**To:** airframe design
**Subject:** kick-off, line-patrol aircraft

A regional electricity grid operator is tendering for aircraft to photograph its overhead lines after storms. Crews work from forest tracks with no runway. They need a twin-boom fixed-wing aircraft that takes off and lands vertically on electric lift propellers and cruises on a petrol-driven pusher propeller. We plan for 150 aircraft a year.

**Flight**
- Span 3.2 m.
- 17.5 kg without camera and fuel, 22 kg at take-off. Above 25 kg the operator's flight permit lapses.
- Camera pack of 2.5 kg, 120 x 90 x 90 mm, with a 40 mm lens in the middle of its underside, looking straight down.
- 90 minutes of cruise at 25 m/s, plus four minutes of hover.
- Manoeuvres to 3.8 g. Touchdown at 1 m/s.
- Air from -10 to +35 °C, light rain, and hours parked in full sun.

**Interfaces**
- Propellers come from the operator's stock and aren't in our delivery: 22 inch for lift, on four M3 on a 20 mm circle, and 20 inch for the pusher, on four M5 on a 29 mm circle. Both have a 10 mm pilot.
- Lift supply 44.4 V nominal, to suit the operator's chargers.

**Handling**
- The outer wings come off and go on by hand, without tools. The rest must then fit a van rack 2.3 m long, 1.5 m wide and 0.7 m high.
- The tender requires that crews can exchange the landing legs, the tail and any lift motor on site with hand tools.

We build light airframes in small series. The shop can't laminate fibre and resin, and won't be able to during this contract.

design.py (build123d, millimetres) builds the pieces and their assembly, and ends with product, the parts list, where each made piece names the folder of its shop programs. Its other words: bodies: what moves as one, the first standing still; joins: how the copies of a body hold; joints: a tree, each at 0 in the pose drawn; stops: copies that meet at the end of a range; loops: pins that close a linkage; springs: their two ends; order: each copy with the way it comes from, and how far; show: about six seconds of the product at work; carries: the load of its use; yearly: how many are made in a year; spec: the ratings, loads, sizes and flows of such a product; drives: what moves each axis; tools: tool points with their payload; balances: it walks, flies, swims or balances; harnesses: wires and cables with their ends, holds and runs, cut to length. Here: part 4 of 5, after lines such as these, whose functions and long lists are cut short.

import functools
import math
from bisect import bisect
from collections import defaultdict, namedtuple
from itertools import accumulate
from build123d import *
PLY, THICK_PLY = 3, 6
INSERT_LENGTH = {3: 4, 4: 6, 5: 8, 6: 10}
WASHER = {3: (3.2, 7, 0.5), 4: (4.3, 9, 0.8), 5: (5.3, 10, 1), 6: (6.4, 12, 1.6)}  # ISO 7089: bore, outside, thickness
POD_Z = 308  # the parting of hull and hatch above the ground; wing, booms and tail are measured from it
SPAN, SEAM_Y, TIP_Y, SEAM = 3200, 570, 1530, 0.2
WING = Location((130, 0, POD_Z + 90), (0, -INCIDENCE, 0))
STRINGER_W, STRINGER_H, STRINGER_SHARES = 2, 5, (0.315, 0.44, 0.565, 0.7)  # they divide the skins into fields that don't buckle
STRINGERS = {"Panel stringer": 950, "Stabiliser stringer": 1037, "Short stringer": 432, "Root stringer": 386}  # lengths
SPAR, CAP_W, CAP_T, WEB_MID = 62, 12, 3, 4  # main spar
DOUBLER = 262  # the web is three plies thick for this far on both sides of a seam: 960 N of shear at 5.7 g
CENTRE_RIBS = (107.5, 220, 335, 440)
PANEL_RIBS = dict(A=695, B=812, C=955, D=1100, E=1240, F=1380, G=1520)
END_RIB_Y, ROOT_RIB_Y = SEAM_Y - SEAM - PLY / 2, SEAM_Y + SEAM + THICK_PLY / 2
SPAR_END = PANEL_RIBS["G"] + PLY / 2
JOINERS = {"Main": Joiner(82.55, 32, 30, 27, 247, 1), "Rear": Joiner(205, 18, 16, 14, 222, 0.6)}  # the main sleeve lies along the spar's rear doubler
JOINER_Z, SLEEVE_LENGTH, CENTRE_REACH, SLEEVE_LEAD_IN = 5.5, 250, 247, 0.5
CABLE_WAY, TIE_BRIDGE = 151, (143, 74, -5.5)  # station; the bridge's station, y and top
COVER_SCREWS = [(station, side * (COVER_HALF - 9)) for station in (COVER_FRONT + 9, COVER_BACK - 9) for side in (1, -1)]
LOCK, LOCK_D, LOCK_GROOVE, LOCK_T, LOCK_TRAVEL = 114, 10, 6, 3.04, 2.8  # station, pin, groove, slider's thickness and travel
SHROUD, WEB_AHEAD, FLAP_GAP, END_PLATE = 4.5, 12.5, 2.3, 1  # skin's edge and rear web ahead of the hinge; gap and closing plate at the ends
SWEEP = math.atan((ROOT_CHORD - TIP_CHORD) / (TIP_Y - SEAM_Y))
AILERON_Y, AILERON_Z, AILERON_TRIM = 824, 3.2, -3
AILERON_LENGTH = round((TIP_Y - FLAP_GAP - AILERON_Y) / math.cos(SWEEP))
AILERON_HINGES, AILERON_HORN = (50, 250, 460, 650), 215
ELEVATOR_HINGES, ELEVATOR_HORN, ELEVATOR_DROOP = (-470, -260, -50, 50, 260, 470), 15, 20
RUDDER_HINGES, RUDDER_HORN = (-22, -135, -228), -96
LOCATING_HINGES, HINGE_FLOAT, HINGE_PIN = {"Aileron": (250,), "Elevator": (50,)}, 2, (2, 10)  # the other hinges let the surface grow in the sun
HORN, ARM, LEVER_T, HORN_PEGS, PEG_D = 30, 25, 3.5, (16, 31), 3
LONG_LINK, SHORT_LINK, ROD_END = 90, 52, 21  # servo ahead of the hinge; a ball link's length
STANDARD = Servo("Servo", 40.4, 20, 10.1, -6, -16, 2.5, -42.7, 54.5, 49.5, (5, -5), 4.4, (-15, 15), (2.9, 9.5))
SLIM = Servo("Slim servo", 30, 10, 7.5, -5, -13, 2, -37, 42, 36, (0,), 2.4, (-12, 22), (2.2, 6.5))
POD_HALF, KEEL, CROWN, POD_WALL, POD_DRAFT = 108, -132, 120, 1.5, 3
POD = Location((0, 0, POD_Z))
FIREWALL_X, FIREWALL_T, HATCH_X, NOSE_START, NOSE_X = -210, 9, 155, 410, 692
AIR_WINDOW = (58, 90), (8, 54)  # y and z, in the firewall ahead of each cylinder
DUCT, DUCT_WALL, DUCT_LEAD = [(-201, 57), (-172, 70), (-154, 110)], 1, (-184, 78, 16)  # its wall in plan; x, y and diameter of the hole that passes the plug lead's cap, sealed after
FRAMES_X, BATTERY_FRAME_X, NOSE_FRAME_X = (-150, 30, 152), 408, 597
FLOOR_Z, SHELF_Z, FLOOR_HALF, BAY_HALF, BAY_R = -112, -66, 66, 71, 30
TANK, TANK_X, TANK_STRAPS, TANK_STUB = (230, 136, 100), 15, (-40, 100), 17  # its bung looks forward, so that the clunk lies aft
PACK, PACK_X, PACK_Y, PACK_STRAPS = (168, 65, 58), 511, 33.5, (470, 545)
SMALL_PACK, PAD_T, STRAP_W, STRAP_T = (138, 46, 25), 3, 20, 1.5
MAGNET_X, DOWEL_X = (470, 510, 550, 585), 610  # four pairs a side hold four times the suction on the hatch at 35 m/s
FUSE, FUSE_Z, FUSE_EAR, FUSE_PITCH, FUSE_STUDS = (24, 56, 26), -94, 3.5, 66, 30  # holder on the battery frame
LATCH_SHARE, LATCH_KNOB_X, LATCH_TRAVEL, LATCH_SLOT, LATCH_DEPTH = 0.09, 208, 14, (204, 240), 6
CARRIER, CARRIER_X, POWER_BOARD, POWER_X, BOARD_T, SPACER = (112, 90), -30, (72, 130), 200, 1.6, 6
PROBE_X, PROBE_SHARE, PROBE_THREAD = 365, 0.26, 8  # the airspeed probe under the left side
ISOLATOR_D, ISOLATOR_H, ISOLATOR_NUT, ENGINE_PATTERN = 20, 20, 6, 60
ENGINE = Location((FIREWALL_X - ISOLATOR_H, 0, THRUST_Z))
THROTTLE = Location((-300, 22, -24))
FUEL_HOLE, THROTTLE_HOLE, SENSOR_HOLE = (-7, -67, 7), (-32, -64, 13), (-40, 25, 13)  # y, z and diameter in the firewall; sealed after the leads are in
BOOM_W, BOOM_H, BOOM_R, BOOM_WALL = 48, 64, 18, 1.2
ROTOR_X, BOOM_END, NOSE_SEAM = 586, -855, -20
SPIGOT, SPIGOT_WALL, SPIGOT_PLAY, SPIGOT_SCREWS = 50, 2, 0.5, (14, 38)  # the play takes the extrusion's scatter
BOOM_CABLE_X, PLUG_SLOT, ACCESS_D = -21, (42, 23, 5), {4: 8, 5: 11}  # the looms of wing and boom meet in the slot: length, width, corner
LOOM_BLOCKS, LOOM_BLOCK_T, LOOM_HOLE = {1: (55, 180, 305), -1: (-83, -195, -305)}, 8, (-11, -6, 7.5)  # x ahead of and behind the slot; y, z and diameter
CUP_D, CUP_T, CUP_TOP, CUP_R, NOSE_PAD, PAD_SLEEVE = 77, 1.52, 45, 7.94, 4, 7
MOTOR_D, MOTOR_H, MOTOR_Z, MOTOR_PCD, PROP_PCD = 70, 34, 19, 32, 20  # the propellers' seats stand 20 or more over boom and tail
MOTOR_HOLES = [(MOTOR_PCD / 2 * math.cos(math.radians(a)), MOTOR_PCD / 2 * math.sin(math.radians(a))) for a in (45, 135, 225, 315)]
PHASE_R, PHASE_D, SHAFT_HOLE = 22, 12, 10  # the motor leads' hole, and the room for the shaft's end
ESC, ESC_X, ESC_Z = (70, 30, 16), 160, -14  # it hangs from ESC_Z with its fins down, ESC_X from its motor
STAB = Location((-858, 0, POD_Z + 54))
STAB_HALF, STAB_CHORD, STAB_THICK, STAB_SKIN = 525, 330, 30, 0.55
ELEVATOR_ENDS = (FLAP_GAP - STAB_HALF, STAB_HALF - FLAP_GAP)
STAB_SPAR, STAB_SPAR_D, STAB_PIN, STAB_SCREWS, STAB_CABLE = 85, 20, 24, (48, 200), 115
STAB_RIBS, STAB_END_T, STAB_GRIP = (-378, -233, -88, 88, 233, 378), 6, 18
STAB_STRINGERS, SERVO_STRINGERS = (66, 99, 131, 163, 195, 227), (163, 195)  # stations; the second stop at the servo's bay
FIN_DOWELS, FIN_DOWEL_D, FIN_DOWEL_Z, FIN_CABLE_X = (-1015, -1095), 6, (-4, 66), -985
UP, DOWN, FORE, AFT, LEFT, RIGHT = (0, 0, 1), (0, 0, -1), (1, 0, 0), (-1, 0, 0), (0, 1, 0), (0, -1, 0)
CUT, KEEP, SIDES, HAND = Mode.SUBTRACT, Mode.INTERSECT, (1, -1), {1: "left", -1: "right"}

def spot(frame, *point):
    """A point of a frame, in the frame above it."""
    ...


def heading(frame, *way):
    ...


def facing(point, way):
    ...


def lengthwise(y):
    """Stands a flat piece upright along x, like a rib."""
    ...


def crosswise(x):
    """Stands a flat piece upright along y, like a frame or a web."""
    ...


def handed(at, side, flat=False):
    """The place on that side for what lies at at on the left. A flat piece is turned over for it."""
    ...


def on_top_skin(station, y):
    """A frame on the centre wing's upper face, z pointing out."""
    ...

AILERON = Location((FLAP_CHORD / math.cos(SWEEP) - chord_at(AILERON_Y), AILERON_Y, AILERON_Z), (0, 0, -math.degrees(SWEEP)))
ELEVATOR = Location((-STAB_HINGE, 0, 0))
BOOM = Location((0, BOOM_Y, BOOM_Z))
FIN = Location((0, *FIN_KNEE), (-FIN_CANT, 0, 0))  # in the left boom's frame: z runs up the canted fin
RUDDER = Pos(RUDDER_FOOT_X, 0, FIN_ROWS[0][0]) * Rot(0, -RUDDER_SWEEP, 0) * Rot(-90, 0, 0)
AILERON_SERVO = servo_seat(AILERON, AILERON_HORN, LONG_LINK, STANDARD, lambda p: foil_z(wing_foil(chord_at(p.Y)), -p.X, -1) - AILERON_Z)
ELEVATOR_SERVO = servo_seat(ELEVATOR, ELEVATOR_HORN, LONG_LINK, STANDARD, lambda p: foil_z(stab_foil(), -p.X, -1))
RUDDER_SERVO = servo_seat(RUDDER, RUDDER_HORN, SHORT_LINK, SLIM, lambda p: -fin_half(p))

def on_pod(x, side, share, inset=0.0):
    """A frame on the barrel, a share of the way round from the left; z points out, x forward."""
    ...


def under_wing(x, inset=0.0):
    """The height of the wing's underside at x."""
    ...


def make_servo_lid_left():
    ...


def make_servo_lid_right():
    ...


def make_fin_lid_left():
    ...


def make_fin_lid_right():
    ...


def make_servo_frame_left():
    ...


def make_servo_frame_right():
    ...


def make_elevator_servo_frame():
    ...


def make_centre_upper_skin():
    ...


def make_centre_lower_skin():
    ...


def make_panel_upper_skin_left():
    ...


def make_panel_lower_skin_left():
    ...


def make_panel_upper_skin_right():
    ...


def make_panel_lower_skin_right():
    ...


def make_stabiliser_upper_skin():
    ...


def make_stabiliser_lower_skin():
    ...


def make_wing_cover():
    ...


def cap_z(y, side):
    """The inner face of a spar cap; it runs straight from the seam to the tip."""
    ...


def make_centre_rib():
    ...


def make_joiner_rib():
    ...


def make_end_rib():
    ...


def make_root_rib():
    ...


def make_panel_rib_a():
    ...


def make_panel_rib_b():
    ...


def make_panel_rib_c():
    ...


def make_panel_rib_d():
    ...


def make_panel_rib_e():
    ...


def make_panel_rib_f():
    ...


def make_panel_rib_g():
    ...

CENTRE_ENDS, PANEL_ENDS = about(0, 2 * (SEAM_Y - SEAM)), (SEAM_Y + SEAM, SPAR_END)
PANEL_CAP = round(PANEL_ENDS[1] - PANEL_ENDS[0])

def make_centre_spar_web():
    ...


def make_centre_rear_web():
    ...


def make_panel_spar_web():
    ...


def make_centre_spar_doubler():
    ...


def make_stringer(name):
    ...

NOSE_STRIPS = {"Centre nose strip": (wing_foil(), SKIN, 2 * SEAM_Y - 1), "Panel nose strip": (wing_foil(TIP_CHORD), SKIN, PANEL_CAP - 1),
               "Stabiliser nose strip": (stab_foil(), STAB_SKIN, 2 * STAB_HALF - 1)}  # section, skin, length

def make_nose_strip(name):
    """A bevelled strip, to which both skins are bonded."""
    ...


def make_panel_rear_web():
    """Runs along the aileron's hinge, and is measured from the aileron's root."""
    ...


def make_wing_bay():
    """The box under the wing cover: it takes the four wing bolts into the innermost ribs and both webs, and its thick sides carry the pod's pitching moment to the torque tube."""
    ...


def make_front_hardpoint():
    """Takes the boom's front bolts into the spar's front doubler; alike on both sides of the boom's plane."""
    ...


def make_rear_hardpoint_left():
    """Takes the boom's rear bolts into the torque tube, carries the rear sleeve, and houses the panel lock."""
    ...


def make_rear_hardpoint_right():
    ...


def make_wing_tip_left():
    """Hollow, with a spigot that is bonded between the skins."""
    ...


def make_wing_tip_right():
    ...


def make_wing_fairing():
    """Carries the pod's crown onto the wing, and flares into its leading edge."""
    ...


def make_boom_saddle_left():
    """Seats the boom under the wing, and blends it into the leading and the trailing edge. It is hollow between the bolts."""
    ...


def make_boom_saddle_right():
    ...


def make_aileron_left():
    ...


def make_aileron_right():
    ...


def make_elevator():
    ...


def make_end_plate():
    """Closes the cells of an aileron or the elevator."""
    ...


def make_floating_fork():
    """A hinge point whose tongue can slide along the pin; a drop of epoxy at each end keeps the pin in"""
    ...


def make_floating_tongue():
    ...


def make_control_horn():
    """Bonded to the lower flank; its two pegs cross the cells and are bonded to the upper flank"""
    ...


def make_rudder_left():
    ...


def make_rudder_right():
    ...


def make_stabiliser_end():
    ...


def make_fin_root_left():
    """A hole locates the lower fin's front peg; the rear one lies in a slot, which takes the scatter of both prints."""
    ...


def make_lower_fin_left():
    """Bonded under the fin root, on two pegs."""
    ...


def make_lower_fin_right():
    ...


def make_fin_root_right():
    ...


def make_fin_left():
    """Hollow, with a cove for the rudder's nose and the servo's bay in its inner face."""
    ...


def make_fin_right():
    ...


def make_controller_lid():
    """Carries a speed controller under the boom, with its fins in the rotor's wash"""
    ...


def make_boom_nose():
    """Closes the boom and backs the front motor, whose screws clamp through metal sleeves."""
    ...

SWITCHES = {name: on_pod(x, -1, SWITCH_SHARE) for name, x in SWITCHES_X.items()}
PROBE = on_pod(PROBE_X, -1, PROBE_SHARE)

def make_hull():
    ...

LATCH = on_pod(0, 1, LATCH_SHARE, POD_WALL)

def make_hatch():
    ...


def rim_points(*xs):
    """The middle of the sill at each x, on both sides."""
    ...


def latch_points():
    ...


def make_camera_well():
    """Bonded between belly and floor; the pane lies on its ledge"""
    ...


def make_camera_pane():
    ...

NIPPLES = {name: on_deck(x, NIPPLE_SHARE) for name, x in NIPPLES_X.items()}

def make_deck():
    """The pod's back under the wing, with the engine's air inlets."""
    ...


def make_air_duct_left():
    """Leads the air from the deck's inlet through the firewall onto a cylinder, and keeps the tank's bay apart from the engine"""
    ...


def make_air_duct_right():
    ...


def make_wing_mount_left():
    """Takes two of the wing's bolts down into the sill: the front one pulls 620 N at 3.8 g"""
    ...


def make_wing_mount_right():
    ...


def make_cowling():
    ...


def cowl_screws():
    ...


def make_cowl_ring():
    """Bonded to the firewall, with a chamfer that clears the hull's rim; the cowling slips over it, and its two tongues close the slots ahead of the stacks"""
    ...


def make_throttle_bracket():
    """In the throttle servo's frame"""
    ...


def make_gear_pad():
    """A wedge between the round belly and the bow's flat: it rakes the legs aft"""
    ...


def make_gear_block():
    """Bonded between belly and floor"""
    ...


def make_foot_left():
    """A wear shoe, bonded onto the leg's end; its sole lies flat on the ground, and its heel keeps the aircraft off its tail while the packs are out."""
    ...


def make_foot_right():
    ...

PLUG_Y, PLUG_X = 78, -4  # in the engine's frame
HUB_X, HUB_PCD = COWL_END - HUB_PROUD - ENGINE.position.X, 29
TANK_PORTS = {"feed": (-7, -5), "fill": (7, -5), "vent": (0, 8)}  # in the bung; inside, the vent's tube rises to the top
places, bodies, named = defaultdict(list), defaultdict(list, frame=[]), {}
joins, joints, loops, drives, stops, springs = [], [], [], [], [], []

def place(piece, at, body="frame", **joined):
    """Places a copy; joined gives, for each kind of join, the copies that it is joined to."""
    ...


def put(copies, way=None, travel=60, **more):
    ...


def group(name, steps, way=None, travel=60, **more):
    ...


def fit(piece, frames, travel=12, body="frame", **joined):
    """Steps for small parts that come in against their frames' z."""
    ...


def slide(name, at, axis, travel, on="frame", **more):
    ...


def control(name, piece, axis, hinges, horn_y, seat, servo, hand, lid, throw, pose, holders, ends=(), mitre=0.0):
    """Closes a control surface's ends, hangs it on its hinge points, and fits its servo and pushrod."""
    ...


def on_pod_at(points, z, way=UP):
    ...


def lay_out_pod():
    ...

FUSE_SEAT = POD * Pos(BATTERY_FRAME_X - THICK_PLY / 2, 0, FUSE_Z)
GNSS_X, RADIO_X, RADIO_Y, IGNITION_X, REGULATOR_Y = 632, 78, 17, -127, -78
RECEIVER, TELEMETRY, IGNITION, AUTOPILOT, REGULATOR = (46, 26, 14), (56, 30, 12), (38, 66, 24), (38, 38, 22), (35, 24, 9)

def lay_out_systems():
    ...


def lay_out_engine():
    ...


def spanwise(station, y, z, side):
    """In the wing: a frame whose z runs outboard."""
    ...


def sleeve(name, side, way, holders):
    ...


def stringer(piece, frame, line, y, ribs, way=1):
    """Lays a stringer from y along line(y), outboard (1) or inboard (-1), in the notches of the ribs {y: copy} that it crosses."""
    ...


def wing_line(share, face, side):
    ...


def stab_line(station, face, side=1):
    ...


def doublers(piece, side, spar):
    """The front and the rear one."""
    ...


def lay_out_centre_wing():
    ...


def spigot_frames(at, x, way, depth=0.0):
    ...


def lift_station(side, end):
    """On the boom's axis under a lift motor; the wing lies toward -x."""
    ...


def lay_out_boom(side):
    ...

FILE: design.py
def lay_out_tail():
    lower = place("Stabiliser lower skin", STAB)
    spar = place("Stabiliser spar", STAB * facing((-STAB_SPAR, -STAB_HALF - STAB_PIN, 0), LEFT))
    rear = place("Stabiliser web", STAB * ELEVATOR * crosswise(WEB_AHEAD), glue=[lower])
    ribs = [place("Stabiliser rib", STAB * lengthwise(y), glue=[lower, spar, rear]) for y in STAB_RIBS]
    ends = {side: place("Stabiliser end", STAB * lengthwise(side * (STAB_HALF - STAB_END_T / 2)), glue=[lower, spar, rear]) for side in SIDES}
    blocks = [place("Hinge block", STAB * ELEVATOR * Pos(0, y, 0) * crosswise(WEB_AHEAD + (PLY + THICK_PLY) / 2), glue=[rear]) for y in ELEVATOR_HINGES]
    nose, stringers = place("Stabiliser nose strip", STAB, glue=[lower]), {1: [], -1: []}
    for face, copies in stringers.items():
        for station in STAB_STRINGERS:
            runs = [("Short stringer", side, STAB_RIBS[3] - PLY / 2) for side in SIDES] if station in SERVO_STRINGERS else [("Stabiliser stringer", 1, -STRINGERS["Stabiliser stringer"] / 2)]
            copies += [stringer(piece, STAB, stab_line(station, face, side), y, dict(zip(STAB_RIBS, ribs[::side]))) for piece, side, y in runs]
    joins.extend([copy, lower, "glue"] for copy in stringers[-1])
    steps = [put(lower), put([rear, nose, *stringers[-1], place("Elevator servo frame", STAB, glue=[lower])], UP), put([*ribs, *ends.values(), *blocks], UP), put(spar, LEFT, 1100),
             put(stringers[1], UP), put(place("Stabiliser upper skin", STAB, glue=[lower, nose, rear, *ribs, *ends.values(), *stringers[1]]), UP)]
    steps += control("elevator", "Elevator", STAB * ELEVATOR, ELEVATOR_HINGES, ELEVATOR_HORN, STAB * ELEVATOR_SERVO, STANDARD, 1, "Servo lid left", 25, -ELEVATOR_DROOP,
                     [[copy, rear] for copy in blocks], ELEVATOR_ENDS)
    for side in SIDES:
        at, word = handed(BOOM * FIN, side), HAND[side]
        root = place(f"Fin root {word}", handed(BOOM, side))
        fin = place(f"Fin {word}", at, glue=[root])
        parts = [put(root), put(place(f"Lower fin {word}", handed(BOOM, side), glue=[root]), DOWN),
                 *fit("Insert M4", spigot_frames(handed(BOOM, side), BOOM_END, 1, BOOM_WALL), press=[root]),
                 *fit("Fin dowel", [at * Pos(x, 0, FIN_DOWEL_Z[0]) for x in FIN_DOWELS], 40, glue=[root, fin])]
        rudder = control(f"{word} rudder", f"Rudder {word}", handed(BOOM * FIN * RUDDER, side), [side * y for y in RUDDER_HINGES], side * RUDDER_HORN,
                         handed(BOOM * FIN * RUDDER_SERVO, side), SLIM, -side, f"Fin lid {word}", 25, 0, [[fin]] * len(RUDDER_HINGES))
        parts += group(f"{word} upper fin", [put(fin), *rudder], heading(at, *UP))
        faces = [STAB * facing((-station, side * STAB_HALF, 0), (0, side, 0)) for station in STAB_SCREWS]
        steps += fit("Insert M4", faces, press=[ends[side]]) + group(f"{word} fin", parts, (0, side, 0)) + fit("Screw M4x25", [at * Pos(0, 0, STAB_GRIP) for at in faces], 50)
    return group("tail", steps, AFT, 80) + fit("Button screw M4x8", [at for side in SIDES for at in spigot_frames(handed(BOOM, side), BOOM_END, 1)])


def lay_out_panel(side):
    word, up, out = HAND[side], heading(WING, *UP), (0, side, 0)
    lower = place(f"Panel lower skin {word}", WING)
    caps = []
    for face in SIDES:
        root, tip = (cap_z(y, face) for y in PANEL_ENDS)
        rise = math.degrees(math.atan2(tip - root, PANEL_ENDS[1] - PANEL_ENDS[0]))
        caps.append(place("Panel spar cap", handed(WING * Location((-SPAR, sum(PANEL_ENDS) / 2, (root + tip + face * CAP_T) / 2), (rise, 0, 0)), side)))
    webs = [place("Panel spar web", handed(WING * crosswise(-SPAR), side, True), glue=caps), place("Panel rear web", handed(WING * AILERON * Pos(0, 0, -AILERON_Z) * crosswise(WEB_AHEAD), side, True), glue=[lower])]
    plies, stations = doublers("Panel spar doubler", side, [webs[0], *caps]), {"Root rib": ROOT_RIB_Y, **{f"Panel rib {k}": y for k, y in PANEL_RIBS.items()}}
    ribs = [place(piece, WING * lengthwise(side * y), glue=[lower, *webs, *plies * (y < SEAM_Y + DOUBLER)]) for piece, y in stations.items()]
    nose, stringers = place("Panel nose strip", WING * Pos(0, side * sum(PANEL_ENDS) / 2, 0), glue=[lower]), {1: [], -1: []}
    whole, round_servo = [("Panel stringer", SPAR_END - 0.1, -1)], [("Root stringer", SEAM_Y + 1, 1), ("Short stringer", SPAR_END - 0.1, -1)]
    for face, copies in stringers.items():
        copies += [stringer(piece, WING, wing_line(share, face, side), y, dict(zip(stations.values(), ribs)), way)
                   for share in STRINGER_SHARES for piece, y, way in (round_servo[:1] if share == STRINGER_SHARES[-1] else whole if face > 0 else round_servo)]
    joins.extend([copy, lower, "glue"] for copy in stringers[-1])
    blocks = [place("Hinge block", handed(WING * AILERON * Pos(0, y, 0) * crosswise(WEB_AHEAD + (PLY + THICK_PLY) / 2), side, True), glue=webs[1:]) for y in AILERON_HINGES]
    behind = spanwise(LOCK, ROOT_RIB_Y + THICK_PLY / 2, JOINER_Z, side)
    upper = place(f"Panel upper skin {word}", WING, glue=[lower, nose, webs[1], *ribs, *stringers[1]])
    steps = [put(lower), put([caps[1], nose, *stringers[-1], place(f"Servo frame {word}", WING, glue=[lower])], up), put(webs, up), put(plies, up), put(ribs + blocks, up),
             *sleeve("Main", side, 1, [plies[1], *ribs[:3]]), *sleeve("Rear", side, 1, ribs[:3]),
             *fit("Lock pin", [behind * facing((0, 0, -THICK_PLY), DOWN)], 20), *fit("Washer M6", [behind]), *fit("Lock nut M6", [behind * Pos(0, 0, WASHER[6][2])]),
             put([caps[0], *stringers[1]], up), put(upper, up)]
    steps += control(f"{word} aileron", f"Aileron {word}", handed(WING * AILERON, side), [side * y for y in AILERON_HINGES], side * AILERON_HORN,
                     handed(WING * AILERON_SERVO, side), STANDARD, side, f"Servo lid {word}", 20, AILERON_TRIM, [[copy, webs[1]] for copy in blocks],
                     (0, side * AILERON_LENGTH), side * math.degrees(SWEEP))
    steps.append(put(place(f"Wing tip {word}", WING, glue=[ribs[-1]]), out, 20))
    joiners = [place(f"{name} joiner", spanwise(joiner.station, SEAM_Y - CENTRE_REACH + 0.5, JOINER_Z, side)) for name, joiner in JOINERS.items()]
    return [put(joiners, out, SLEEVE_LENGTH + 5), *group(f"{word} panel", steps, out, SLEEVE_LENGTH + 25, aside={named[f"{word} panel lock"]: list(up * -LOCK_TRAVEL)})]


def lay_out_covers():
    hatch = place("Hatch", POD, "hatch")
    rim = place("Hatch rim", POD, "hatch", glue=[hatch])
    steps = [put(hatch), put(place("Hatch former", POD * crosswise(HATCH_X + 2), "hatch", glue=[hatch, rim]), AFT), put(rim, DOWN)]
    steps.append(put([place("Magnet", at, "hatch", glue=[rim]) for at in on_pod_at(rim_points(*MAGNET_X), 0)], DOWN, 8))
    for side in SIDES:
        at, latch = handed(POD * LATCH, side), f"{HAND[side]} latch"
        halves = [place("Latch body", at, "hatch", glue=[hatch]), place("Latch bolt", at, latch)]
        steps.insert(1, put(halves, heading(at, *DOWN), 30))
        slide(latch, at * Pos(LATCH_KNOB_X, 0, -LATCH_DEPTH), FORE, LATCH_TRAVEL, "hatch", holds_by=halves)  # the latch's own spring keeps its bolt shot
    slide("hatch", POD * Pos(NOSE_START, 0, 0), UP, 150, comes_out=True, holds_by=["Latch bolt-1", "Deck bulkhead-1"],  # both bolts at the rear and the magnets at the front
          after={f"{word} latch": LATCH_TRAVEL for word in HAND.values()})
    return [put(place("Cowling", POD), AFT, 200), *fit("Button screw M3x6", [POD * at for at in cowl_screws()]),
            put(place("Wing cover", WING), UP), *fit("Countersunk screw M3x8", [WING * on_top_skin(*point) for point in COVER_SCREWS]),
            *group("hatch", steps, turn={"at": [HATCH_X, 0, POD_Z + latch_points()[0][1]], "axis": list(RIGHT), "angle": 0.45},
                   path=[[12, 0, 0], [0, 0, 150]])]  # in use it is set straight down with both bolts drawn back


order = [*lay_out_pod(), *lay_out_engine(), *lay_out_systems(), *lay_out_centre_wing(), *lay_out_boom(1), *lay_out_boom(-1), *lay_out_tail(), *lay_out_panel(1), *lay_out_panel(-1), *lay_out_covers()]


# ---------------------------------------------------------------- electrics

LIFT_VOLTS, LIFT_AMPS, SERVO_VOLTS = 44.4, 22, 7.4  # amperes a motor in the hover, at 24.6 kg
LIFT_SOCKET_X, LIFT_SOCKETS = -28, {"front left": ("J2", 33), "rear left": ("J3", 11), "rear right": ("J4", -11), "front right": ("J5", -33)}  # on the power board
SOCKETS = {name: (f"J{k}", nets) for k, (name, nets) in enumerate({  # on the carrier board
    "left lift": ["LIFT_RL", "GND", "LIFT_FL", "GND"],
    "right lift": ["LIFT_RR", "GND", "LIFT_FR", "GND"],
    "left tail": ["GND", "V_ELEVATOR", "ELEVATOR", "GND", "V_RUDDER_L", "RUDDER_L"],
    "right tail": ["GND", "V_RUDDER_R", "RUDDER_R"],
    "left aileron": ["GND", "V_AIL_L", "AIL_L"],
    "right aileron": ["GND", "V_AIL_R", "AIL_R"],
    "throttle": ["GND", "V_THROTTLE", "THROTTLE"],
    "ignition": ["GND", "V_IGNITION"],
    "switches": ["V_IGN_FEED", "V_IGNITION", "SAFE_FEED", "SAFE"],
    "satellite": ["V_GPS", "GPS_TX", "GPS_RX", "SCL", "SDA", "GND"],
    "receiver": ["V_RC", "RC", "GND"],
    "telemetry": ["V_TEL", "TEL_TX", "TEL_RX", "GND"],
    "power sensor": ["PAY_TX", "PAY_RX", "GND", "VOLTAGE", "CURRENT"],
    "airspeed": ["V_AIR", "AIR_SCL", "AIR_SDA", "GND"],
    "standby": ["GND", "V_STANDBY"],
}.items(), 2)}
TAIL_PLUG_X, TAIL_PLUGS = BOOM_END + SPIGOT + 7, {1: {"elevator": (-7, slice(3)), "left rudder": (7, slice(3, 6))}, -1: {"right rudder": (-7, slice(3))}}  # y in the boom, pins of the socket
TAIL_LEAD = 160  # free behind the loom's last tape: with the tail off, its plugs hang 47 out of the boom
WING_PLUGS, WING_PLUG_Y, WING_PLUG_Z = {"front": 11, "signal": 0, "rear": -11}, 2, 28  # from the middle of the boom's slot; outboard of and above the boom's axis


def via(frame, *point):
    return list(spot(frame, *point))


def lead(copy, frame, point, out, by="lead", **more):
    return {"on": copy, "by": by, "at": via(frame, *point), "out": list(heading(frame, *out)), **more}


def hold(frame, point, along, **how):
    return {"at": via(frame, *point), "along": list(heading(frame, *along)), **how}


def twisted(*run):
    return {"via": list(run), "cover": "twisted"}


def braided(*run):
    return {"via": list(run), "cover": "braid"}


def socket(name):
    return {"board": "Carrier board-1", "ref": SOCKETS[name][0], "keyed": "by a coloured sleeve and the lead's length"}


def servo_lead(name, servo, front=False):
    copy, seat, hand = named[f"{name} servo"]
    if front:
        return lead(copy, seat, (servo.length - servo.axis, hand * (servo.bottom + 4), 3), FORE)
    return lead(copy, seat, (servo.length / 2 - servo.axis, hand * servo.bottom, 3), (0, -hand, 0))


def colour(net):
    return "black" if net == "GND" else "red" if net.startswith("V_") else "white"


def wires(name, start, end, gauge, amps, pins=slice(None)):
    """One wire for each pin of a carrier board socket; the far end counts its pins from 1."""
    used = [(pin, net) for pin, net in enumerate(SOCKETS[name][1], 1) if net][pins]
    return [[net, f"{start}.{pin}", f"{end}.{k}", f"AWG{gauge} PTFE {colour(net)}", 0.01 if colour(net) == "white" else amps] for k, (pin, net) in enumerate(used, 1)]


def renumbered(cores, start=None, end=None):
    """The same wires, with one end in a plug whose pins they take in turn."""
    return [[net, f"{start}.{k}" if start else first, f"{end}.{k}" if end else second, *rest] for k, (net, first, second, *rest) in enumerate(cores, 1)]


def pair(plus, start, end, size, amps):
    return [["GND", f"{start}.1", f"{end}.1", f"{size} silicone black", amps], [plus, f"{start}.2", f"{end}.2", f"{size} silicone red", amps]]


def harness(name, after, ends, holds, runs, **conductors):
    return {"name": name.capitalize(), "after": after, "ends": ends, "holds": holds, "runs": runs, **conductors}


def lift_net(place_name):
    return "V_" + place_name.upper().replace(" ", "_")


def boom_harnesses(side):
    """The wing's loom is laid before its upper skin goes on, and ends in three plugs over the boom. The boom's loom goes on to the speed controllers and the tail."""
    word, boom, tube_copy, out = HAND[side], handed(BOOM, side), f"Boom-{SIDES.index(side) + 1}", (0, side, 0)
    in_wing = {name: {**socket(f"{word} {name}"), "after": "@centre wing"} for name in ("lift", "tail")}
    in_boom, blocks, runs, heavy, thin, found = {}, {}, [], {"wing": [], "boom": []}, [], []
    for end, name, pins in ((1, "front", slice(2, 4)), (-1, "rear", slice(2))):
        (motor, controller), station = named[f"{name} {word} rotor"], lift_station(side, end)
        power, signal, z = f"{name}_power", f"{name}_signal", ESC_Z - 6
        in_wing[f"{name}_board"] = {"board": "Power board-1", "ref": LIFT_SOCKETS[f"{name} {word}"][0], "keyed": "all four carry the same rail", "after": "@centre wing"}
        in_boom[power] = lead(controller, station, (-ESC_X - ESC[0] / 2, -5, z), AFT, "XT60", row=list(LEFT))
        in_boom[signal] = lead(controller, station, (-ESC_X - ESC[0] / 2, 9, z), AFT, "JST SM 2", row=list(LEFT))
        heavy["wing"] += pair(lift_net(f"{name} {word}"), f"{name}_board", name, "AWG12", LIFT_AMPS)
        heavy["boom"] += pair(lift_net(f"{name} {word}"), name, power, "AWG12", LIFT_AMPS)
        thin += wires(f"{word} lift", "lift", signal, 26, 0.01, pins)
        for k, (x, copy) in enumerate(zip(LOOM_BLOCKS[end], named["loom blocks", side, end])):
            blocks[f"{name}{k}"] = hold(boom, (x, side * LOOM_HOLE[0], LOOM_HOLE[1]), (end, 0, 0), by=copy)
        first, second, third = (abs(b - a) for a, b in zip((BOOM_CABLE_X, *LOOM_BLOCKS[end]), LOOM_BLOCKS[end]))
        runs += [[name, first + 10, f"{name}0"], ["signal", first + 27, f"{name}0"], braided(f"{name}0", second + 2, f"{name}1", third + 2, f"{name}2"),
                 [f"{name}2", 95, power], [f"{name}2", 100, signal]]
        found.append(harness(f"{name} {word} motor", motor,
                             {"motor": lead(motor, station, (-PHASE_R, 0, MOTOR_Z + 4), DOWN), "esc": lead(controller, station, (ESC[0] / 2 - ESC_X, 0, z), FORE, "bullet", row=list(LEFT), pitch=7, amps=60)},
                             {}, [braided("motor", 144, "esc")], wires=[[phase, f"motor.{pin}", f"esc.{pin}", "AWG14 silicone black", LIFT_AMPS] for pin, phase in enumerate("UVW", 1)]))
    for name, x in (("bay", ESC_X - ROTOR_X - 15), ("cup", -ROTOR_X), ("end", TAIL_PLUG_X + 68)):
        blocks[name] = hold(boom, (x, -side * (BOOM_W / 2 - BOOM_WALL - 2), -12 if x < -500 else 0), AFT, by="tape", on=tube_copy)
    runs.append(braided("rear2", 142, "bay", 149, "cup", 149, "end"))
    for name, (y, pins) in TAIL_PLUGS[side].items():
        in_boom[name] = lead(tube_copy, boom, (TAIL_PLUG_X, y, -19), FORE, "JST SM 3", mates=f"{name.capitalize()}.plug", keyed="by a coloured sleeve")
        runs.append(["end", TAIL_LEAD, name])
        thin += wires(f"{word} tail", "tail", name, 22, 0.5, pins)
    for name, x in WING_PLUGS.items():
        at, kind = (BOOM_CABLE_X + x, side * WING_PLUG_Y, WING_PLUG_Z), f"Micro-Fit 2x{(len(thin) + 1) // 2}" if name == "signal" else "XT60"
        in_wing[name] = lead(f"Boom saddle {word}-1", boom, at, UP, kind, row=list(LEFT), mates=f"{word.title()} boom.{name}", keyed="both XT60 carry the same rail")
        in_boom[name] = lead(tube_copy, boom, at, DOWN, kind, row=list(LEFT), mates=f"{word.title()} wing loom.{name}", keyed="both XT60 carry the same rail")
    station, y, top = TIE_BRIDGE
    holds = {"deck": hold(Location(), (32, side * 46, under_wing(32) - POD_WALL - 5.8), AFT, by="tape", on="Deck-1", after="@centre wing"), "riser": hold(POD, (-26, side * 44, 56), UP),
             "bay": hold(WING, (-station, side * y, top + 6.3), out, tie="Wing bay-1"),
             **{f"rib{k}": hold(WING, (-station, side * at, JOINER_Z - 4.6), out, by="glue", on=named["centre ribs"][at, side]) for k, at in enumerate(CENTRE_RIBS) if k}}
    through = [["front_board", 165, "deck"], ["rear_board", 170, "deck", 72, "bay"], ["lift", 40, "riser"], ["tail", 40, "riser", 48, "bay"],
               braided("bay", 149, "rib1", 117, "rib2", 107, "rib3"), *(["rib3", 130, name] for name in WING_PLUGS)]
    return [*found, harness(f"{word} wing loom", "Centre spar cap-1", in_wing, holds, through, wires=heavy["wing"] + renumbered(thin, end="signal")),
            harness(f"{word} boom", tube_copy, in_boom, blocks, runs, wires=heavy["boom"] + renumbered(thin, start="signal"))]


def tail_harnesses(side):
    """The tail's leads part at locking plugs, from the boom's loom and beside each servo, with slack to draw the plug out of its bay."""
    word, boom, fin = HAND[side], handed(BOOM, side), handed(BOOM * FIN, side)
    root, found = f"Fin root {word}-1", []
    for name, (y, pins) in TAIL_PLUGS[side].items():
        holds = {"mouth": hold(boom, (BOOM_END + 30, y / 2, -21.4), AFT, by="tape", on=root)}
        if name == "elevator":
            servo, bay, toward = servo_lead(name, STANDARD, front=True), ("Stabiliser lower skin-1", STAB, (-STAB_CABLE, 30, -6)), Vector(RIGHT)
            holds |= {f"rib{k}": hold(STAB, (-STAB_CABLE, STAB_RIBS[k], -8.6), RIGHT, by="glue", on=f"Stabiliser rib-{k + 1}") for k in (5, 4, 3)}
            way, after = [330, via(boom, -950, 2, 2), via(STAB, -STAB_CABLE, STAB_HALF, 0), "rib5", 148, "rib4", 148, "rib3", 95], "Stabiliser spar-1"
        else:
            servo, bay, toward = servo_lead(name, SLIM), (f"Fin {word}-1", fin, (-1055, -side * 4, 82)), Vector(AFT)
            way, after = [300, via(boom, -950, side * 10, 4), via(fin, FIN_CABLE_X, 0, 26), via(fin, -1000, 0, 74)], f"@{word} fin"
        cores = renumbered(wires(f"{word} tail", "plug", "bay", 22, 0.5, pins), start="plug")
        ends = {"plug": lead(root, boom, (TAIL_PLUG_X, y, -19), AFT, "JST SM 3", mates=f"{word.title()} boom.{name}", fitted_in_place=True),
                "bay": lead(*bay, -toward, "JST SM 3", mates=f"{name.capitalize()} servo.plug", keyed="by its place")}
        found.append(harness(name, after, ends, holds, [twisted("plug", 18, "mouth", *way, "bay")], wires=cores))
        found.append(harness(f"{name} servo", after, {"plug": lead(*bay, toward, "JST SM 3", mates=f"{name.capitalize()}.bay", keyed="by its place"), "servo": servo}, {},
                             [twisted("plug", 70, "servo")], wires=renumbered(cores, end="servo")))
    return found


def aileron_harnesses(side):
    """Laid before the upper skins go on; they part at the panel's seam and at the servo, with slack to draw each plug out."""
    word, k, out, station = HAND[side], SIDES.index(side) + 1, (0, side, 0), -CABLE_WAY - 13
    aileron, seam = f"{word} aileron", (station, side * SEAM_Y, 1)

    def at_servo(way, mate):
        return lead(f"Panel lower skin {word}-1", WING, (-175, side * (PANEL_RIBS["C"] - 25), -1.5), (0, way * side, 0), "JST SM 3", mates=mate, keyed="by its place")

    def sealed(y, rib):
        return hold(WING, (station + 4, side * y, JOINER_Z - 9.4), out, by="glue", on=rib)
    return [harness(f"{word} wing", "Centre spar cap-1",
                    {"board": {**socket(aileron), "after": "@centre wing"}, "plug": lead(f"End rib-{k}", WING, seam, (0, -side, 0), "JST SM 3", mates=f"{aileron.capitalize()}.plug")},
                    {f"rib{n}": sealed(y, named["centre ribs"][y, side]) for n, y in enumerate(CENTRE_RIBS)},
                    [twisted("board", 125, "rib0", 116, "rib1", 117, "rib2", 107, "rib3", 175, "plug")], wires=wires(aileron, "board", "plug", 22, 0.5)),
            harness(aileron, f"Lock pin-{k}", {"plug": lead(f"Root rib-{k}", WING, seam, out, "JST SM 3", mates=f"{word.title()} wing.plug"), "bay": at_servo(-1, f"{aileron.capitalize()} servo.plug")},
                    {f"rib{n}": sealed(PANEL_RIBS[n], f"Panel rib {n}-{k}") for n in "AB"},
                    [twisted("plug", 170, "ribA", 120, "ribB", 200, "bay")], wires=wires(aileron, "plug", "bay", 22, 0.5)),
            harness(f"{aileron} servo", f"Lock pin-{k}", {"plug": at_servo(1, f"{aileron.capitalize()}.bay"), "servo": servo_lead(aileron, STANDARD)}, {},
                    [twisted("plug", 80, "servo")], wires=wires(aileron, "plug", "servo", 22, 0.5))]


def pod_harnesses():
    def module(name, after, end, run, holds=None):
        return harness(name, after, {"board": socket(name), "unit": end}, holds or {}, [twisted("board", *run, "unit")], wires=wires(name, "board", "unit", 26, 0.2))

    def along_hull(side, d, row=0, xs=(265, 375)):
        """Taped to the tray, and to the hull's side in line with the frames' windows; row counts the leads that lie side by side."""
        return {"tray": hold(POD, (85, side * (56 - 8 * row), PLY + d / 2), FORE, by="tape", on="Avionics tray-1"),
                "frame": hold(POD, (FRAMES_X[-1], side * (80 + d / 2), -30 - 9 * row), FORE, by="glue", on="Pod frame-3"),
                **{f"side{k}": hold(POD * on_pod(x, -1, 0.5 - side * (0.4 - 0.025 * row), POD_WALL), (0, 0, -d / 2), FORE, by="tape", on="Hull-1") for k, x in enumerate(xs)}}

    heavy, hover, series = "16 mm2 silicone", 4 * LIFT_AMPS, {"board": {"board": "Power board-1", "ref": "J1"}}
    for k, side in enumerate(SIDES, 1):
        series[f"pack{k}"] = lead(f"Lift battery-{k}", POD, (PACK_X - PACK[0] / 2, side * PACK_Y, SHELF_Z + 46), AFT, "QS8", row=list(LEFT), keyed="each is polarised, and the packs are alike")
        series[f"fuse{k}"] = lead("Main fuse-1", FUSE_SEAT, (-16, side * FUSE_STUDS / 2, FUSE[2] / 2), (-1, 0, 1), "screw", amps=150, mm2=16)
    small_pack = lead("Avionics battery-1", POD, (PACK_X - SMALL_PACK[0] / 2 + 8, -SMALL_PACK[1] / 2, 6), RIGHT, "XT30", row=list(FORE))
    feed, standby = (lead("Standby regulator-1", POD, (POWER_X + x, REGULATOR_Y, PLY + REGULATOR[2]), UP) for x in (12, -12))
    ignition, arming = (lead(f"{name}-1", POD * at, (0, 0, -14), DOWN, "solder", row=list(FORE), pitch=4.7) for name, at in SWITCHES.items())
    return [
        harness("lift battery", "Battery strap-1", series, {"pair": hold(POD, (300, 0, 36), FORE)}, [["board", 94, "pair", 125, "pack1", 88, "fuse1"], ["pair", 125, "pack2", 88, "fuse2"]],
                wires=[["VBAT", "pack1.2", "board.1", f"{heavy} red", hover], ["MIDDLE_1", "pack1.1", "fuse1.1", f"{heavy} yellow", hover],
                       ["MIDDLE_2", "pack2.2", "fuse2.1", f"{heavy} yellow", hover], ["GND", "pack2.1", "board.2", f"{heavy} black", hover]]),
        harness("avionics battery", "Battery strap-1", {"board": {"board": "Carrier board-1", "ref": "J1"}, "pack": small_pack}, along_hull(-1, 4.8),
                [twisted("board", 95, "tray", 90, "frame", 120, "side0", 113, "side1", 135, via(POD, BATTERY_FRAME_X, -88, -32), "pack")], wires=pair("V_PACK", "pack", "board", "AWG18", 3.5)),
        harness("regulator feed", "@power", {"board": {"board": "Power board-1", "ref": "J7"}, "unit": feed}, {}, [twisted("board", 65, "unit")], wires=pair("V_REGULATOR", "board", "unit", "AWG20", 0.7)),
        harness("standby supply", "@power", {"board": socket("standby"), "unit": standby}, {"tray": hold(POD, (105, -44, PLY + 2.4), FORE, by="tape", on="Avionics tray-1")},
                [twisted("board", 120, "tray", 105, "unit")], wires=pair("V_STANDBY", "unit", "board", "AWG18", 3.5)),
        module("receiver", "Receiver-1", lead("Receiver-1", POD, (RADIO_X - RECEIVER[0] / 2, RADIO_Y, 12), AFT, "JST GH 3", row=list(LEFT)), [42]),
        module("telemetry", "Telemetry radio-1", lead("Telemetry radio-1", POD, (RADIO_X - TELEMETRY[0] / 2, -RADIO_Y, 11), AFT, "JST GH 4", row=list(LEFT)), [36]),
        module("power sensor", "@power", {"board": "Power board-1", "ref": "J6"}, [110, "tray", 148, via(POD, 160, -56, 30)], {"tray": hold(POD, (110, 0, 4.2), FORE, by="tape", on="Avionics tray-1")}),
        module("satellite", "Satellite receiver-1", lead("Satellite receiver-1", POD, (GNSS_X - 25, 0, 5), AFT),
               [85, "tray", 89, "frame", 120, "side0", 113, "side1", 140, via(POD, BATTERY_FRAME_X, 88, -32), "sill", 150],
               {**along_hull(1, 2.8), "sill": hold(POD, (500, 92, -THICK_PLY - 1.4), FORE, by="tape", on="Sill-1")}),
        module("airspeed", "@avionics", lead("Airspeed probe-1", POD * PROBE, (0, 0, -8), DOWN, "JST GH 4", row=list(FORE)), [85, "tray", 145, "frame", 145, "side0", 105], along_hull(1, 2.2, 2, [290])),
        harness("switches", "@avionics", {"board": socket("switches"), "ignition": ignition, "arming": arming}, along_hull(1, 2.8, 1, [285]),
                [twisted("board", 95, "tray", 115, "frame", 140, "side0", 105, "arming"), twisted("side0", 60, "ignition")],
                wires=wires("switches", "board", "ignition", 22, 0.8, slice(2)) + wires("switches", "board", "arming", 22, 0.01, slice(2, 4)))]


def engine_harnesses():
    engine, unit, top, wall_x = POD * ENGINE, "Ignition unit-1", FLOOR_Z + IGNITION[2], FIREWALL_X + FIREWALL_T / 2

    def sealed(y, z, hole, d):
        return {"wall": hold(POD, (wall_x, y, z - (hole - d) / 2), AFT, by="glue", on="Firewall-1")}

    def hose(name, after, end, runs, holds):
        y, z = TANK_PORTS[name]
        port = lead("Fuel tank-1", POD, (TANK_X + TANK[0] / 2 + TANK_STUB, y, FLOOR_Z + TANK[2] / 2 + z), FORE, "fitting")
        return harness(f"fuel {name}", after, {"tank": port, "end": end}, holds, runs, cables=[{"kind": "FKM hose 5x3", "d": 5, "from": "tank", "to": "end"}])

    frames = {f"frame{k}": hold(POD, (x, -82.5, -48), AFT, by="glue", on=f"Pod frame-{k}") for k, x in enumerate(FRAMES_X, 1)}  # a bead of sealant in each window

    def plug_lead(side):
        ends = {"coil": lead(unit, POD, (IGNITION_X - 8, side * IGNITION[1] / 2, top - 8), (0, side, 0)), "cap": lead("Engine-1", engine, (PLUG_X, side * PLUG_Y, 0), FORE, "mould")}
        seal = hold(POD, (DUCT_LEAD[0], side * (DUCT_LEAD[1] - DUCT_LEAD[2] / 2 + 3), AIR_WINDOW[1][0] - 2.5), (-0.6, 0, 0.8), by="glue", on=f"Air duct {HAND[side]}-1")
        return harness(f"{HAND[side]} plug lead", unit, ends, {"duct": seal}, [["coil", 135, "duct", 58, "cap"]],
                       cables=[{"kind": "screened ignition cable", "d": 5, "from": "coil", "to": "cap", "amps": 0.1}])

    return [
        harness("throttle", "@avionics", {"board": socket("throttle"), "servo": servo_lead("throttle", SLIM)},
                {**sealed(*THROTTLE_HOLE, 3), "frame": hold(POD, (FRAMES_X[0], 1.5 - BAY_HALF, -30), (-1, 0, -1), by="glue", on="Pod frame-1")},
                [twisted("board", 135, "frame", 80, "wall", 70, "servo")], wires=wires("throttle", "board", "servo", 22, 0.3)),
        harness("ignition supply", "@avionics", {"board": socket("ignition"), "unit": lead(unit, POD, (IGNITION_X + 10, -24, top), UP)}, {},
                [twisted("board", 145, "unit")], wires=wires("ignition", "board", "unit", 22, 0.8)),
        harness("crank sensor", unit, {"sensor": lead("Engine-1", engine, (-84, -12, 26.4), (0.8, -0.25, 0.55)), "unit": lead(unit, POD, (IGNITION_X - 10, -24, top), UP, "JST XH 3", row=list(LEFT))},
                sealed(*SENSOR_HOLE, 4), [{"via": ["sensor", 135, via(engine, -40, -30, 31), via(engine, -12, -43, 8), "wall", 145, "unit"], "cover": "sleeve"}],
                wires=[[net, f"sensor.{pin}", f"unit.{pin}", f"AWG24 PTFE {shade}", 0.01] for pin, (net, shade) in enumerate((("HALL_GND", "black"), ("HALL_V", "red"), ("HALL", "white")), 1)]),
        *map(plug_lead, SIDES),
        hose("feed", "Fuel tank-1", lead("Carburettor-1", POD * THROTTLE, (0, -43.5, -20), DOWN, "fitting"),
             [["tank", 115, via(POD, 180, -45, -58), "frame3", 124, "frame2", 183, "frame1", 110, "wall"], {"via": ["wall", 115, "end"], "cover": "sleeve"}], {**frames, **sealed(*FUEL_HOLE, 6.5)}),
        *(hose(name, "@avionics", lead(f"Fuel nipple-{k}", POD * at, (0, 0, -13), DOWN, "fitting"), [["tank", 205 - 20 * k, via(POD, 168, 14 * k, -35), via(POD, 126 + 6 * k, 22 * k, 2), "end"]], {})
          for k, (name, at) in enumerate(NIPPLES.items(), 1))]


# Rails. Lift: two 6S packs in series, 44.4 V, 88 A in the hover and 220 A at most, through the 150 A fuse between them, the power board's shunt and a 60 A fuse for each motor.
# Pulling either pack's polarised plug breaks it. The flight packs have no cut-off of their own: the autopilot watches their voltage and current.
# Avionics: one 2S pack, 7.4 V, 3.5 A, which the autopilot measures; below 6.5 V the standby regulator takes over from the lift packs, through an ideal diode.
# Each servo, the ignition and the 5 V, 2 A converter have a resettable fuse of their own, and so have both radios and both sensors behind the converter.
# Each lift motor: its speed controller by the motor harness; the controller's power and signal by the looms of wing and boom. It senses and brakes by the windings.
# Aileron servos: wing and aileron harnesses. Elevator and rudder servos: both looms and the tail harnesses. Throttle servo: throttle harness.
# Engine: ignition unit by the plug leads and the crank sensor. Satellite receiver, airspeed probe, receiver, telemetry and power sensor: their own leads to the autopilot.
# Payload: 44.4 V through a 5 A fuse, and a serial port, both on the power board.
# Stop: the ignition switch breaks the ignition's supply. The arming switch, when shut, blocks the signals of all four speed controllers, so the engine
# can be started with the rotors safe, and a broken lead can't stop them in the hover.
harnesses = [*pod_harnesses(), *engine_harnesses(), *(found for side in SIDES for part in (boom_harnesses, tail_harnesses, aileron_harnesses) for found in part(side))]

# ---------------------------------------------------------------- product

GREY = "#9da2a6 paint"


def made(material, finish, *names):
    return {name: {"folder": name.lower().replace(" ", "_"), "material": material, "finish": finish} for name in names}


def bought(name, material, finish, grams, **more):
    return {"bought": name, "material": material, "finish": finish, "grams": grams, **more}


def tapped(d, starts, way, depth, male=False):
    return [{"male": male, "d": d, "pitch": {3: 0.5, 4: 0.7, 5: 0.8, 6: 1}[d], "from": list(start), "to": list(Vector(start) + Vector(way) * depth)} for start in starts]


def fine(d, pitch, z0, z1):
    """A panel bush's thread, along z."""
    return [{"male": True, "d": d, "pitch": pitch, "from": [0, 0, z0], "to": [0, 0, z1]}]


def cross(pcd):
    return [(pcd / 2, 0), (0, pcd / 2), (-pcd / 2, 0), (0, -pcd / 2)]


def carbon(name, area, length):
    return bought(f"carbon fibre {name} x {length:.0f}", "carbon fibre", "black plastic", round(area * length * 1.55e-3))


def carbon_tube(outside, inside, length, kind="tube"):
    return carbon(f"{kind} {outside} x {inside}", math.pi * (outside ** 2 - inside ** 2) / 4, length)


MOTOR_UNIT = "brushless outrunner motor 6217, 170 KV, 44.4 V, 55 A peak, self-ventilated, shaft 8 in two 688 bearings"
ENGINE_UNIT = "petrol engine, two-stroke flat twin 56 cc, 3.8 kW, with carburettor and silencers"
SERVO_UNIT = "hobby servo standard 62 g, digital, metal gears, 7.4 V, 2.4 N m, with aluminium arm"
SLIM_UNIT = "hobby servo slim 10 mm, digital, metal gears, 7.4 V, 1 N m, with aluminium arm"
ROD_END_UNIT, HINGE_UNIT, LATCH_UNIT = "ball link for an M3 pushrod, ball bore 3", "hinge point 3/16 inch with steel pin", "spring-loaded canopy latch, bolt 4"
ISOLATOR_UNIT = "rubber buffer mount 20 x 20 M6, two tapped holes"
HANDED = ("Wing tip", "Boom saddle", "Fin root", "Lower fin", "Fin", "Rudder", "Servo lid", "Foot")

pieces = {
    **made("ABS", GREY, "Hull", "Deck", "Hatch", "Aileron left", "Aileron right", "Elevator", "End plate",
           *(name.format(face) for face in ("upper", "lower") for name in ("Centre {} skin", "Panel {} skin left", "Panel {} skin right", "Stabiliser {} skin"))),
    **made("PA6-GF30", GREY, "Cowling"),
    **made("PA12", GREY, "Cowl ring", "Wing cover", "Wing fairing", "Boom nose", "Controller lid", "Gear pad", *(f"{name} {word}" for name in HANDED for word in HAND.values())),
    **made("PA12", "#b4b7b9 plastic", "Fin lid left", "Fin lid right", "Control horn", "Wing bay", "Front hardpoint", "Rear hardpoint left", "Rear hardpoint right", "Servo frame left",
           "Servo frame right", "Elevator servo frame", "Stabiliser end", "Gear block", "Throttle bracket", "Wing mount left", "Wing mount right",
           "Floating fork", "Floating tongue", "Camera well"),
    **made("PA12", "black plastic", "Air duct left", "Air duct right"),
    **made("spruce", "spruce", *STRINGERS, *NOSE_STRIPS),
    **made("acrylic", "clear", "Camera pane"),
    **made("plywood", "plywood", "Centre rib", "Joiner rib", "End rib", "Root rib", *(f"Panel rib {k}" for k in PANEL_RIBS), "Centre spar web", "Centre rear web", "Panel spar web", "Panel rear web", "Hinge block",
           "Main sleeve cap", "Rear sleeve cap", "Stabiliser rib", "Stabiliser web", "Pod frame", "Battery frame", "Nose frame", "Firewall", "Floor", "Battery shelf", "Sill", "Hatch rim",
           "Hatch former", "Deck bulkhead", "Avionics tray", "Power tray", "Centre spar doubler", "Panel spar doubler", "Battery stop"),
    **made("aluminium 6063-T6", GREY, "Boom"),
    **made("aluminium 7075-T6", GREY, "Landing bow"),
    **made("aluminium 5052-H32", GREY, "Motor cup"),
    **made("aluminium 5052-H32", "aluminium", "Motor bridge"),
    **made("stainless steel 304", "blackened steel", "Lock slider"),
    **made("stainless steel 304", "stainless steel", "Lock spring"),
    **made("stainless steel 303", "stainless steel", "Lock pin"),
    **made("foam", "black rubber", "Battery pad", "Loom block"),
    **made("FR4", "black plastic", "Carrier board", "Power board"),
    **made("aluminium 6061-T6", "aluminium", "Backing strip"),
    "Centre spar cap": carbon(f"strip {CAP_W} x {CAP_T}", CAP_W * CAP_T, 2 * CENTRE_ENDS[1]),
    "Panel spar cap": carbon(f"strip {CAP_W} x {CAP_T}", CAP_W * CAP_T, PANEL_CAP),
    **{f"{name} sleeve": carbon_tube(joiner.sleeve, joiner.d, SLEEVE_LENGTH) for name, joiner in JOINERS.items()},
    **{f"{name} joiner": carbon_tube(joiner.d, joiner.bore, CENTRE_REACH + joiner.reach - 1) for name, joiner in JOINERS.items()},
    "Torque tube": carbon_tube(JOINERS["Main"].sleeve, JOINERS["Main"].d, 2 * CENTRE_ENDS[1], "tube, wound at 45 degrees,"),
    "Stabiliser spar": carbon_tube(STAB_SPAR_D, STAB_SPAR_D - 2, 2 * (STAB_HALF + STAB_PIN)),
    "Fin dowel": carbon_tube(FIN_DOWEL_D, 3, FIN_DOWEL_Z[1] - FIN_DOWEL_Z[0]),
    "Motor base": bought(MOTOR_UNIT, "aluminium 7075", "black anodised", 45, threads=tapped(4, [(x, y, 0) for x, y in MOTOR_HOLES], UP, 7)),
    "Motor windings": bought(MOTOR_UNIT, "copper on silicon steel", "copper", 175),
    "Motor bell": bought(MOTOR_UNIT, "aluminium and steel", "aluminium", 125, threads=tapped(3, [(x, y, MOTOR_H) for x, y in cross(PROP_PCD)], DOWN, 6)),
    "Speed controller": bought("brushless speed controller 12S, 60 A, opto-isolated", "aluminium", "black anodised", 70),
    "Engine": bought(ENGINE_UNIT, "aluminium", "aluminium", 1050),
    "Crankshaft": bought(ENGINE_UNIT, "steel", "black anodised", 290, threads=tapped(5, [(HUB_X, y, z) for y, z in cross(HUB_PCD)], FORE, 15)),
    "Carburettor": bought(ENGINE_UNIT, "aluminium", "aluminium", 90),
    "Throttle lever": bought(ENGINE_UNIT, "steel", "zinc steel", 8, threads=tapped(3, [(0, LEVER_T / 2, -HORN)], RIGHT, LEVER_T)),
    "Silencer": bought(ENGINE_UNIT, "aluminium", "aluminium", 75),
    "Isolator plate": bought(ISOLATOR_UNIT, "zinc steel", "zinc steel", 5.8, threads=tapped(6, [(0, 0, 0)], UP, ISOLATOR_NUT)),
    "Isolator rubber": bought(ISOLATOR_UNIT, "rubber CR", "black rubber", 5.6),
    "Ignition unit": bought("twin ignition unit with Hall pick-up, 7.4 V, 0.8 A", "aluminium", "aluminium", 150),
    "Fuel tank": bought("fuel tank 2.7 litres with clunk pick-up, felt filter and three union nuts", "HDPE", "white plastic", 190),
    "Fuel nipple": bought("fuel bulkhead nipple M6x0.75 with union nut for 5 x 3 hose", "aluminium", "aluminium", 2, threads=fine(6, 0.75, 0, -13)),
    "Filler plug": bought("push-in rubber plug for a fuel nipple", "rubber NBR", "black rubber", 0.3),
    "Tank strap": bought("hook-and-loop strap 20 x 500", "fabric", "black fabric", 9),
    "Battery strap": bought("hook-and-loop strap 20 x 450", "fabric", "black fabric", 8),
    "Camera strap": bought("hook-and-loop strap 20 x 420", "fabric", "black fabric", 7.5),
    "Lift battery": bought("lithium polymer battery 6S 22.2 V 10 Ah 25 C with balance lead and polarised QS8 anti-spark socket", "lithium polymer", "#30343a plastic", 1400),
    "Avionics battery": bought("lithium polymer battery 2S 7.4 V 8 Ah with protection board and thermistor", "lithium polymer", "#2850a0 plastic", 330),
    "Main fuse": bought("bolt-down MIDI fuse 150 A 58 V in a covered holder", "PA6", "black plastic", 45),
    "Autopilot": bought("autopilot module with damped inertial sensors and barometer, 5 V, 2.5 W", "aluminium", "black anodised", 35),
    "Satellite receiver": bought("GNSS receiver with compass, 5 V", "ABS", "black plastic", 35),
    "Receiver": bought("radio control receiver 2.4 GHz, 5 V", "ABS", "black plastic", 17),
    "Telemetry radio": bought("telemetry radio 900 MHz, 5 V, 1 W", "aluminium", "black anodised", 28),
    **{name: bought("miniature toggle switch 30 V 3 A, sealed, with locking lever", "steel", "chrome", 6, threads=fine(6, 0.75, -1.5, 6)) for name in SWITCHES},
    "Airspeed probe": bought("pitot-static probe with digital differential pressure sensor, 5 V", "aluminium", "aluminium", 18, threads=fine(PROBE_THREAD, 1, -8, 0)),
    "Standby regulator": bought("step-down regulator module, 9 to 60 V in, set to 6.5 V, 8 A", "aluminium", "black anodised", 16),
    "Grommet": bought("rubber grommet for a 12 mm hole, 12 x 8, 1.5 mm panel", "rubber", "black rubber", 0.9, flexible=True),
    "Pad sleeve": bought(f"aluminium spacer sleeve {PAD_SLEEVE} x 4.3 x {NOSE_PAD}", "aluminium", "aluminium", 0.26),
    **{f"{servo.name} case": bought(unit, "aluminium", "black anodised", grams) for servo, unit, grams in ((STANDARD, SERVO_UNIT, 60), (SLIM, SLIM_UNIT, 25))},
    **{f"{servo.name} output": bought(unit, "aluminium", "black anodised", 3, threads=tapped(3, [(0, LEVER_T / 2, -ARM)], RIGHT, LEVER_T)) for servo, unit in ((STANDARD, SERVO_UNIT), (SLIM, SLIM_UNIT))},
    "Rod end": bought(ROD_END_UNIT, "zinc steel", "zinc steel", 4.5, threads=tapped(3, [(ROD_END, 0, 0)], AFT, 10)),
    "Rod end ball": bought(ROD_END_UNIT, "bearing steel", "chrome", 1.5),
    "Hinge fork": bought(HINGE_UNIT, "PA6", "#b4b7b9 plastic", 0.8),
    "Hinge tongue": bought(HINGE_UNIT, "PA6", "#b4b7b9 plastic", 0.6),
    "Latch body": bought(LATCH_UNIT, "PA6", "black plastic", 9),
    "Latch bolt": bought(LATCH_UNIT, "stainless steel", "blackened steel", 9),
    "Magnet": {"bought": "MAGNET 6x3"},
    "Hatch dowel": {"bought": "ISO2338 4x10"},
    "Spacer": bought("nylon spacer sleeve 6 x 3.2 x 6", "PA6", "white plastic", 0.2),
    "Threaded bush": bought("knurled brass bush for bonding, M3, 5 x 6", "brass", "brass", 0.6, threads=tapped(3, [(0, 0, 0)], DOWN, THICK_PLY)),
    "Clinch nut": {"bought": "CLINCH M3"},
    "Switch nut": {"bought": "ISO4035 M6x0.75"},
    "Nipple nut": {"bought": "ISO4035 M6x0.75"},
    "Probe nut": {"bought": f"ISO4035 M{PROBE_THREAD}x1"},
    "Hinge pin": {"bought": "ISO2338 {}x{}".format(*HINGE_PIN)},
    **{f"Pushrod {length}": {"bought": f"ROD M3x{length}"} for length in (25, 65)},
    **{f"Insert M{d}": {"bought": f"INSERT M{d}x{length}"} for d, length in INSERT_LENGTH.items()},
    **{name: {"bought": f"{standard} {name.split()[-1]}"} for name in places
       for kind, standard in (("Screw", "ISO4762"), ("Button screw", "ISO7380"), ("Countersunk screw", "ISO10642"), ("Tapping screw", "TAPPING"),
                              ("Washer", "ISO7089"), ("Lock nut", "ISO10511"), ("Jam nut", "ISO4035")) if name.startswith(kind)},
}


def copies(name, piece):
    return [at * piece for at in places[name]]


def rotors(turns):
    """Front right and rear left turn counter-clockwise, seen from above."""
    return {f"{word} {HAND[side]} rotor": -end * side * 360 * turns for end, word in ((1, "front"), (-1, "rear")) for side in SIDES}


if __name__ == "__main__":
    assembly = Compound(children=[
        *copies("Hull", make_hull()),  # Hull
        *copies("Deck", make_deck()),  # Deck
        *copies("Hatch", make_hatch()),  # Hatch
        *copies("Aileron left", make_aileron_left()),  # Aileron left
        *copies("Aileron right", make_aileron_right()),  # Aileron right
        *copies("Elevator", make_elevator()),  # Elevator
        *copies("End plate", make_end_plate()),  # End plate
        *copies("Centre upper skin", make_centre_upper_skin()),  # Centre upper skin
        *copies("Panel upper skin left", make_panel_upper_skin_left()),  # Panel upper skin left
        *copies("Panel upper skin right", make_panel_upper_skin_right()),  # Panel upper skin right
        *copies("Stabiliser upper skin", make_stabiliser_upper_skin()),  # Stabiliser upper skin
        *copies("Centre lower skin", make_centre_lower_skin()),  # Centre lower skin
        *copies("Panel lower skin left", make_panel_lower_skin_left()),  # Panel lower skin left
        *copies("Panel lower skin right", make_panel_lower_skin_right()),  # Panel lower skin right
        *copies("Stabiliser lower skin", make_stabiliser_lower_skin()),  # Stabiliser lower skin
        *copies("Cowling", make_cowling()),  # Cowling
        *copies("Wing cover", make_wing_cover()),  # Wing cover
        *copies("Wing fairing", make_wing_fairing()),  # Wing fairing
        *copies("Boom nose", make_boom_nose()),  # Boom nose
        *copies("Controller lid", make_controller_lid()),  # Controller lid
        *copies("Gear pad", make_gear_pad()),  # Gear pad
        *copies("Foot left", make_foot_left()),  # Foot left
        *copies("Foot right", make_foot_right()),  # Foot right
        *copies("Wing tip left", make_wing_tip_left()),  # Wing tip left
        *copies("Wing tip right", make_wing_tip_right()),  # Wing tip right
        *copies("Boom saddle left", make_boom_saddle_left()),  # Boom saddle left
        *copies("Boom saddle right", make_boom_saddle_right()),  # Boom saddle right
        *copies("Fin root left", make_fin_root_left()),  # Fin root left
        *copies("Fin root right", make_fin_root_right()),  # Fin root right
        *copies("Lower fin left", make_lower_fin_left()),  # Lower fin left
        *copies("Lower fin right", make_lower_fin_right()),  # Lower fin right
        *copies("Fin left", make_fin_left()),  # Fin left
        *copies("Fin right", make_fin_right()),  # Fin right
        *copies("Rudder left", make_rudder_left()),  # Rudder left
        *copies("Rudder right", make_rudder_right()),  # Rudder right
        *copies("Servo lid left", make_servo_lid_left()),  # Servo lid left
        *copies("Servo lid right", make_servo_lid_right()),  # Servo lid right
        *copies("Fin lid left", make_fin_lid_left()),  # Fin lid left
        *copies("Fin lid right", make_fin_lid_right()),  # Fin lid right
        *copies("Control horn", make_control_horn()),  # Control horn
        *copies("Wing bay", make_wing_bay()),  # Wing bay
        *copies("Front hardpoint", make_front_hardpoint()),  # Front hardpoint
        *copies("Rear hardpoint left", make_rear_hardpoint_left()),  # Rear hardpoint left
        *copies("Rear hardpoint right", make_rear_hardpoint_right()),  # Rear hardpoint right
        *copies("Servo frame left", make_servo_frame_left()),  # Servo frame left
        *copies("Servo frame right", make_servo_frame_right()),  # Servo frame right
        *copies("Elevator servo frame", make_elevator_servo_frame()),  # Elevator servo frame
        *copies("Stabiliser end", make_stabiliser_end()),  # Stabiliser end
        *copies("Gear block", make_gear_block()),  # Gear block
        *copies("Cowl ring", make_cowl_ring()),  # Cowl ring
        *copies("Throttle bracket", make_throttle_bracket()),  # Throttle bracket
        *copies("Wing mount left", make_wing_mount_left()),  # Wing mount left
        *copies("Wing mount right", make_wing_mount_right()),  # Wing mount right
        *copies("Air duct left", make_air_duct_left()),  # Air duct left
        *copies("Air duct right", make_air_duct_right()),  # Air duct right
        *copies("Floating fork", make_floating_fork()),  # Floating fork
        *copies("Floating tongue", make_floating_tongue()),  # Floating tongue
        *copies("Camera well", make_camera_well()),  # Camera well
        *copies("Camera pane", make_camera_pane()),  # Camera pane
        *copies("Panel stringer", make_stringer("Panel stringer")),  # Panel stringer
        *copies("Stabiliser stringer", make_stringer("Stabiliser stringer")),  # Stabiliser stringer
        *copies("Short stringer", make_stringer("Short stringer")),  # Short stringer
        *copies("Root stringer", make_stringer("Root stringer")),  # Root stringer
        *copies("Centre nose strip", make_nose_strip("Centre nose strip")),  # Centre nose strip
        *copies("Panel nose strip", make_nose_strip("Panel nose strip")),  # Panel nose strip
        *copies("Stabiliser nose strip", make_nose_strip("Stabiliser nose strip")),  # Stabiliser nose strip
        *copies("Centre rib", make_centre_rib()),  # Centre rib
        *copies("Joiner rib", make_joiner_rib()),  # Joiner rib
        *copies("End rib", make_end_rib()),  # End rib
        *copies("Root rib", make_root_rib()),  # Root rib
        *copies("Panel rib A", make_panel_rib_a()),  # Panel rib A
        *copies("Panel rib B", make_panel_rib_b()),  # Panel rib B
        *copies("Panel rib C", make_panel_rib_c()),  # Panel rib C
        *copies("Panel rib D", make_panel_rib_d()),  # Panel rib D
        *copies("Panel rib E", make_panel_rib_e()),  # Panel rib E
        *copies("Panel rib F", make_panel_rib_f()),  # Panel rib F
        *copies("Panel rib G", make_panel_rib_g()),  # Panel rib G
        *copies("Centre spar web", make_centre_spar_web()),  # Centre spar web
        *copies("Centre rear web", make_centre_rear_web()),  # Centre rear web
        *copies("Panel spar web", make_panel_spar_web()),  # Panel spar web
        *copies("Panel rear web", make_panel_rear_web()),  # Panel rear web
        *copies("Centre spar doubler", make_centre_spar_doubler()),  # Centre spar doubler
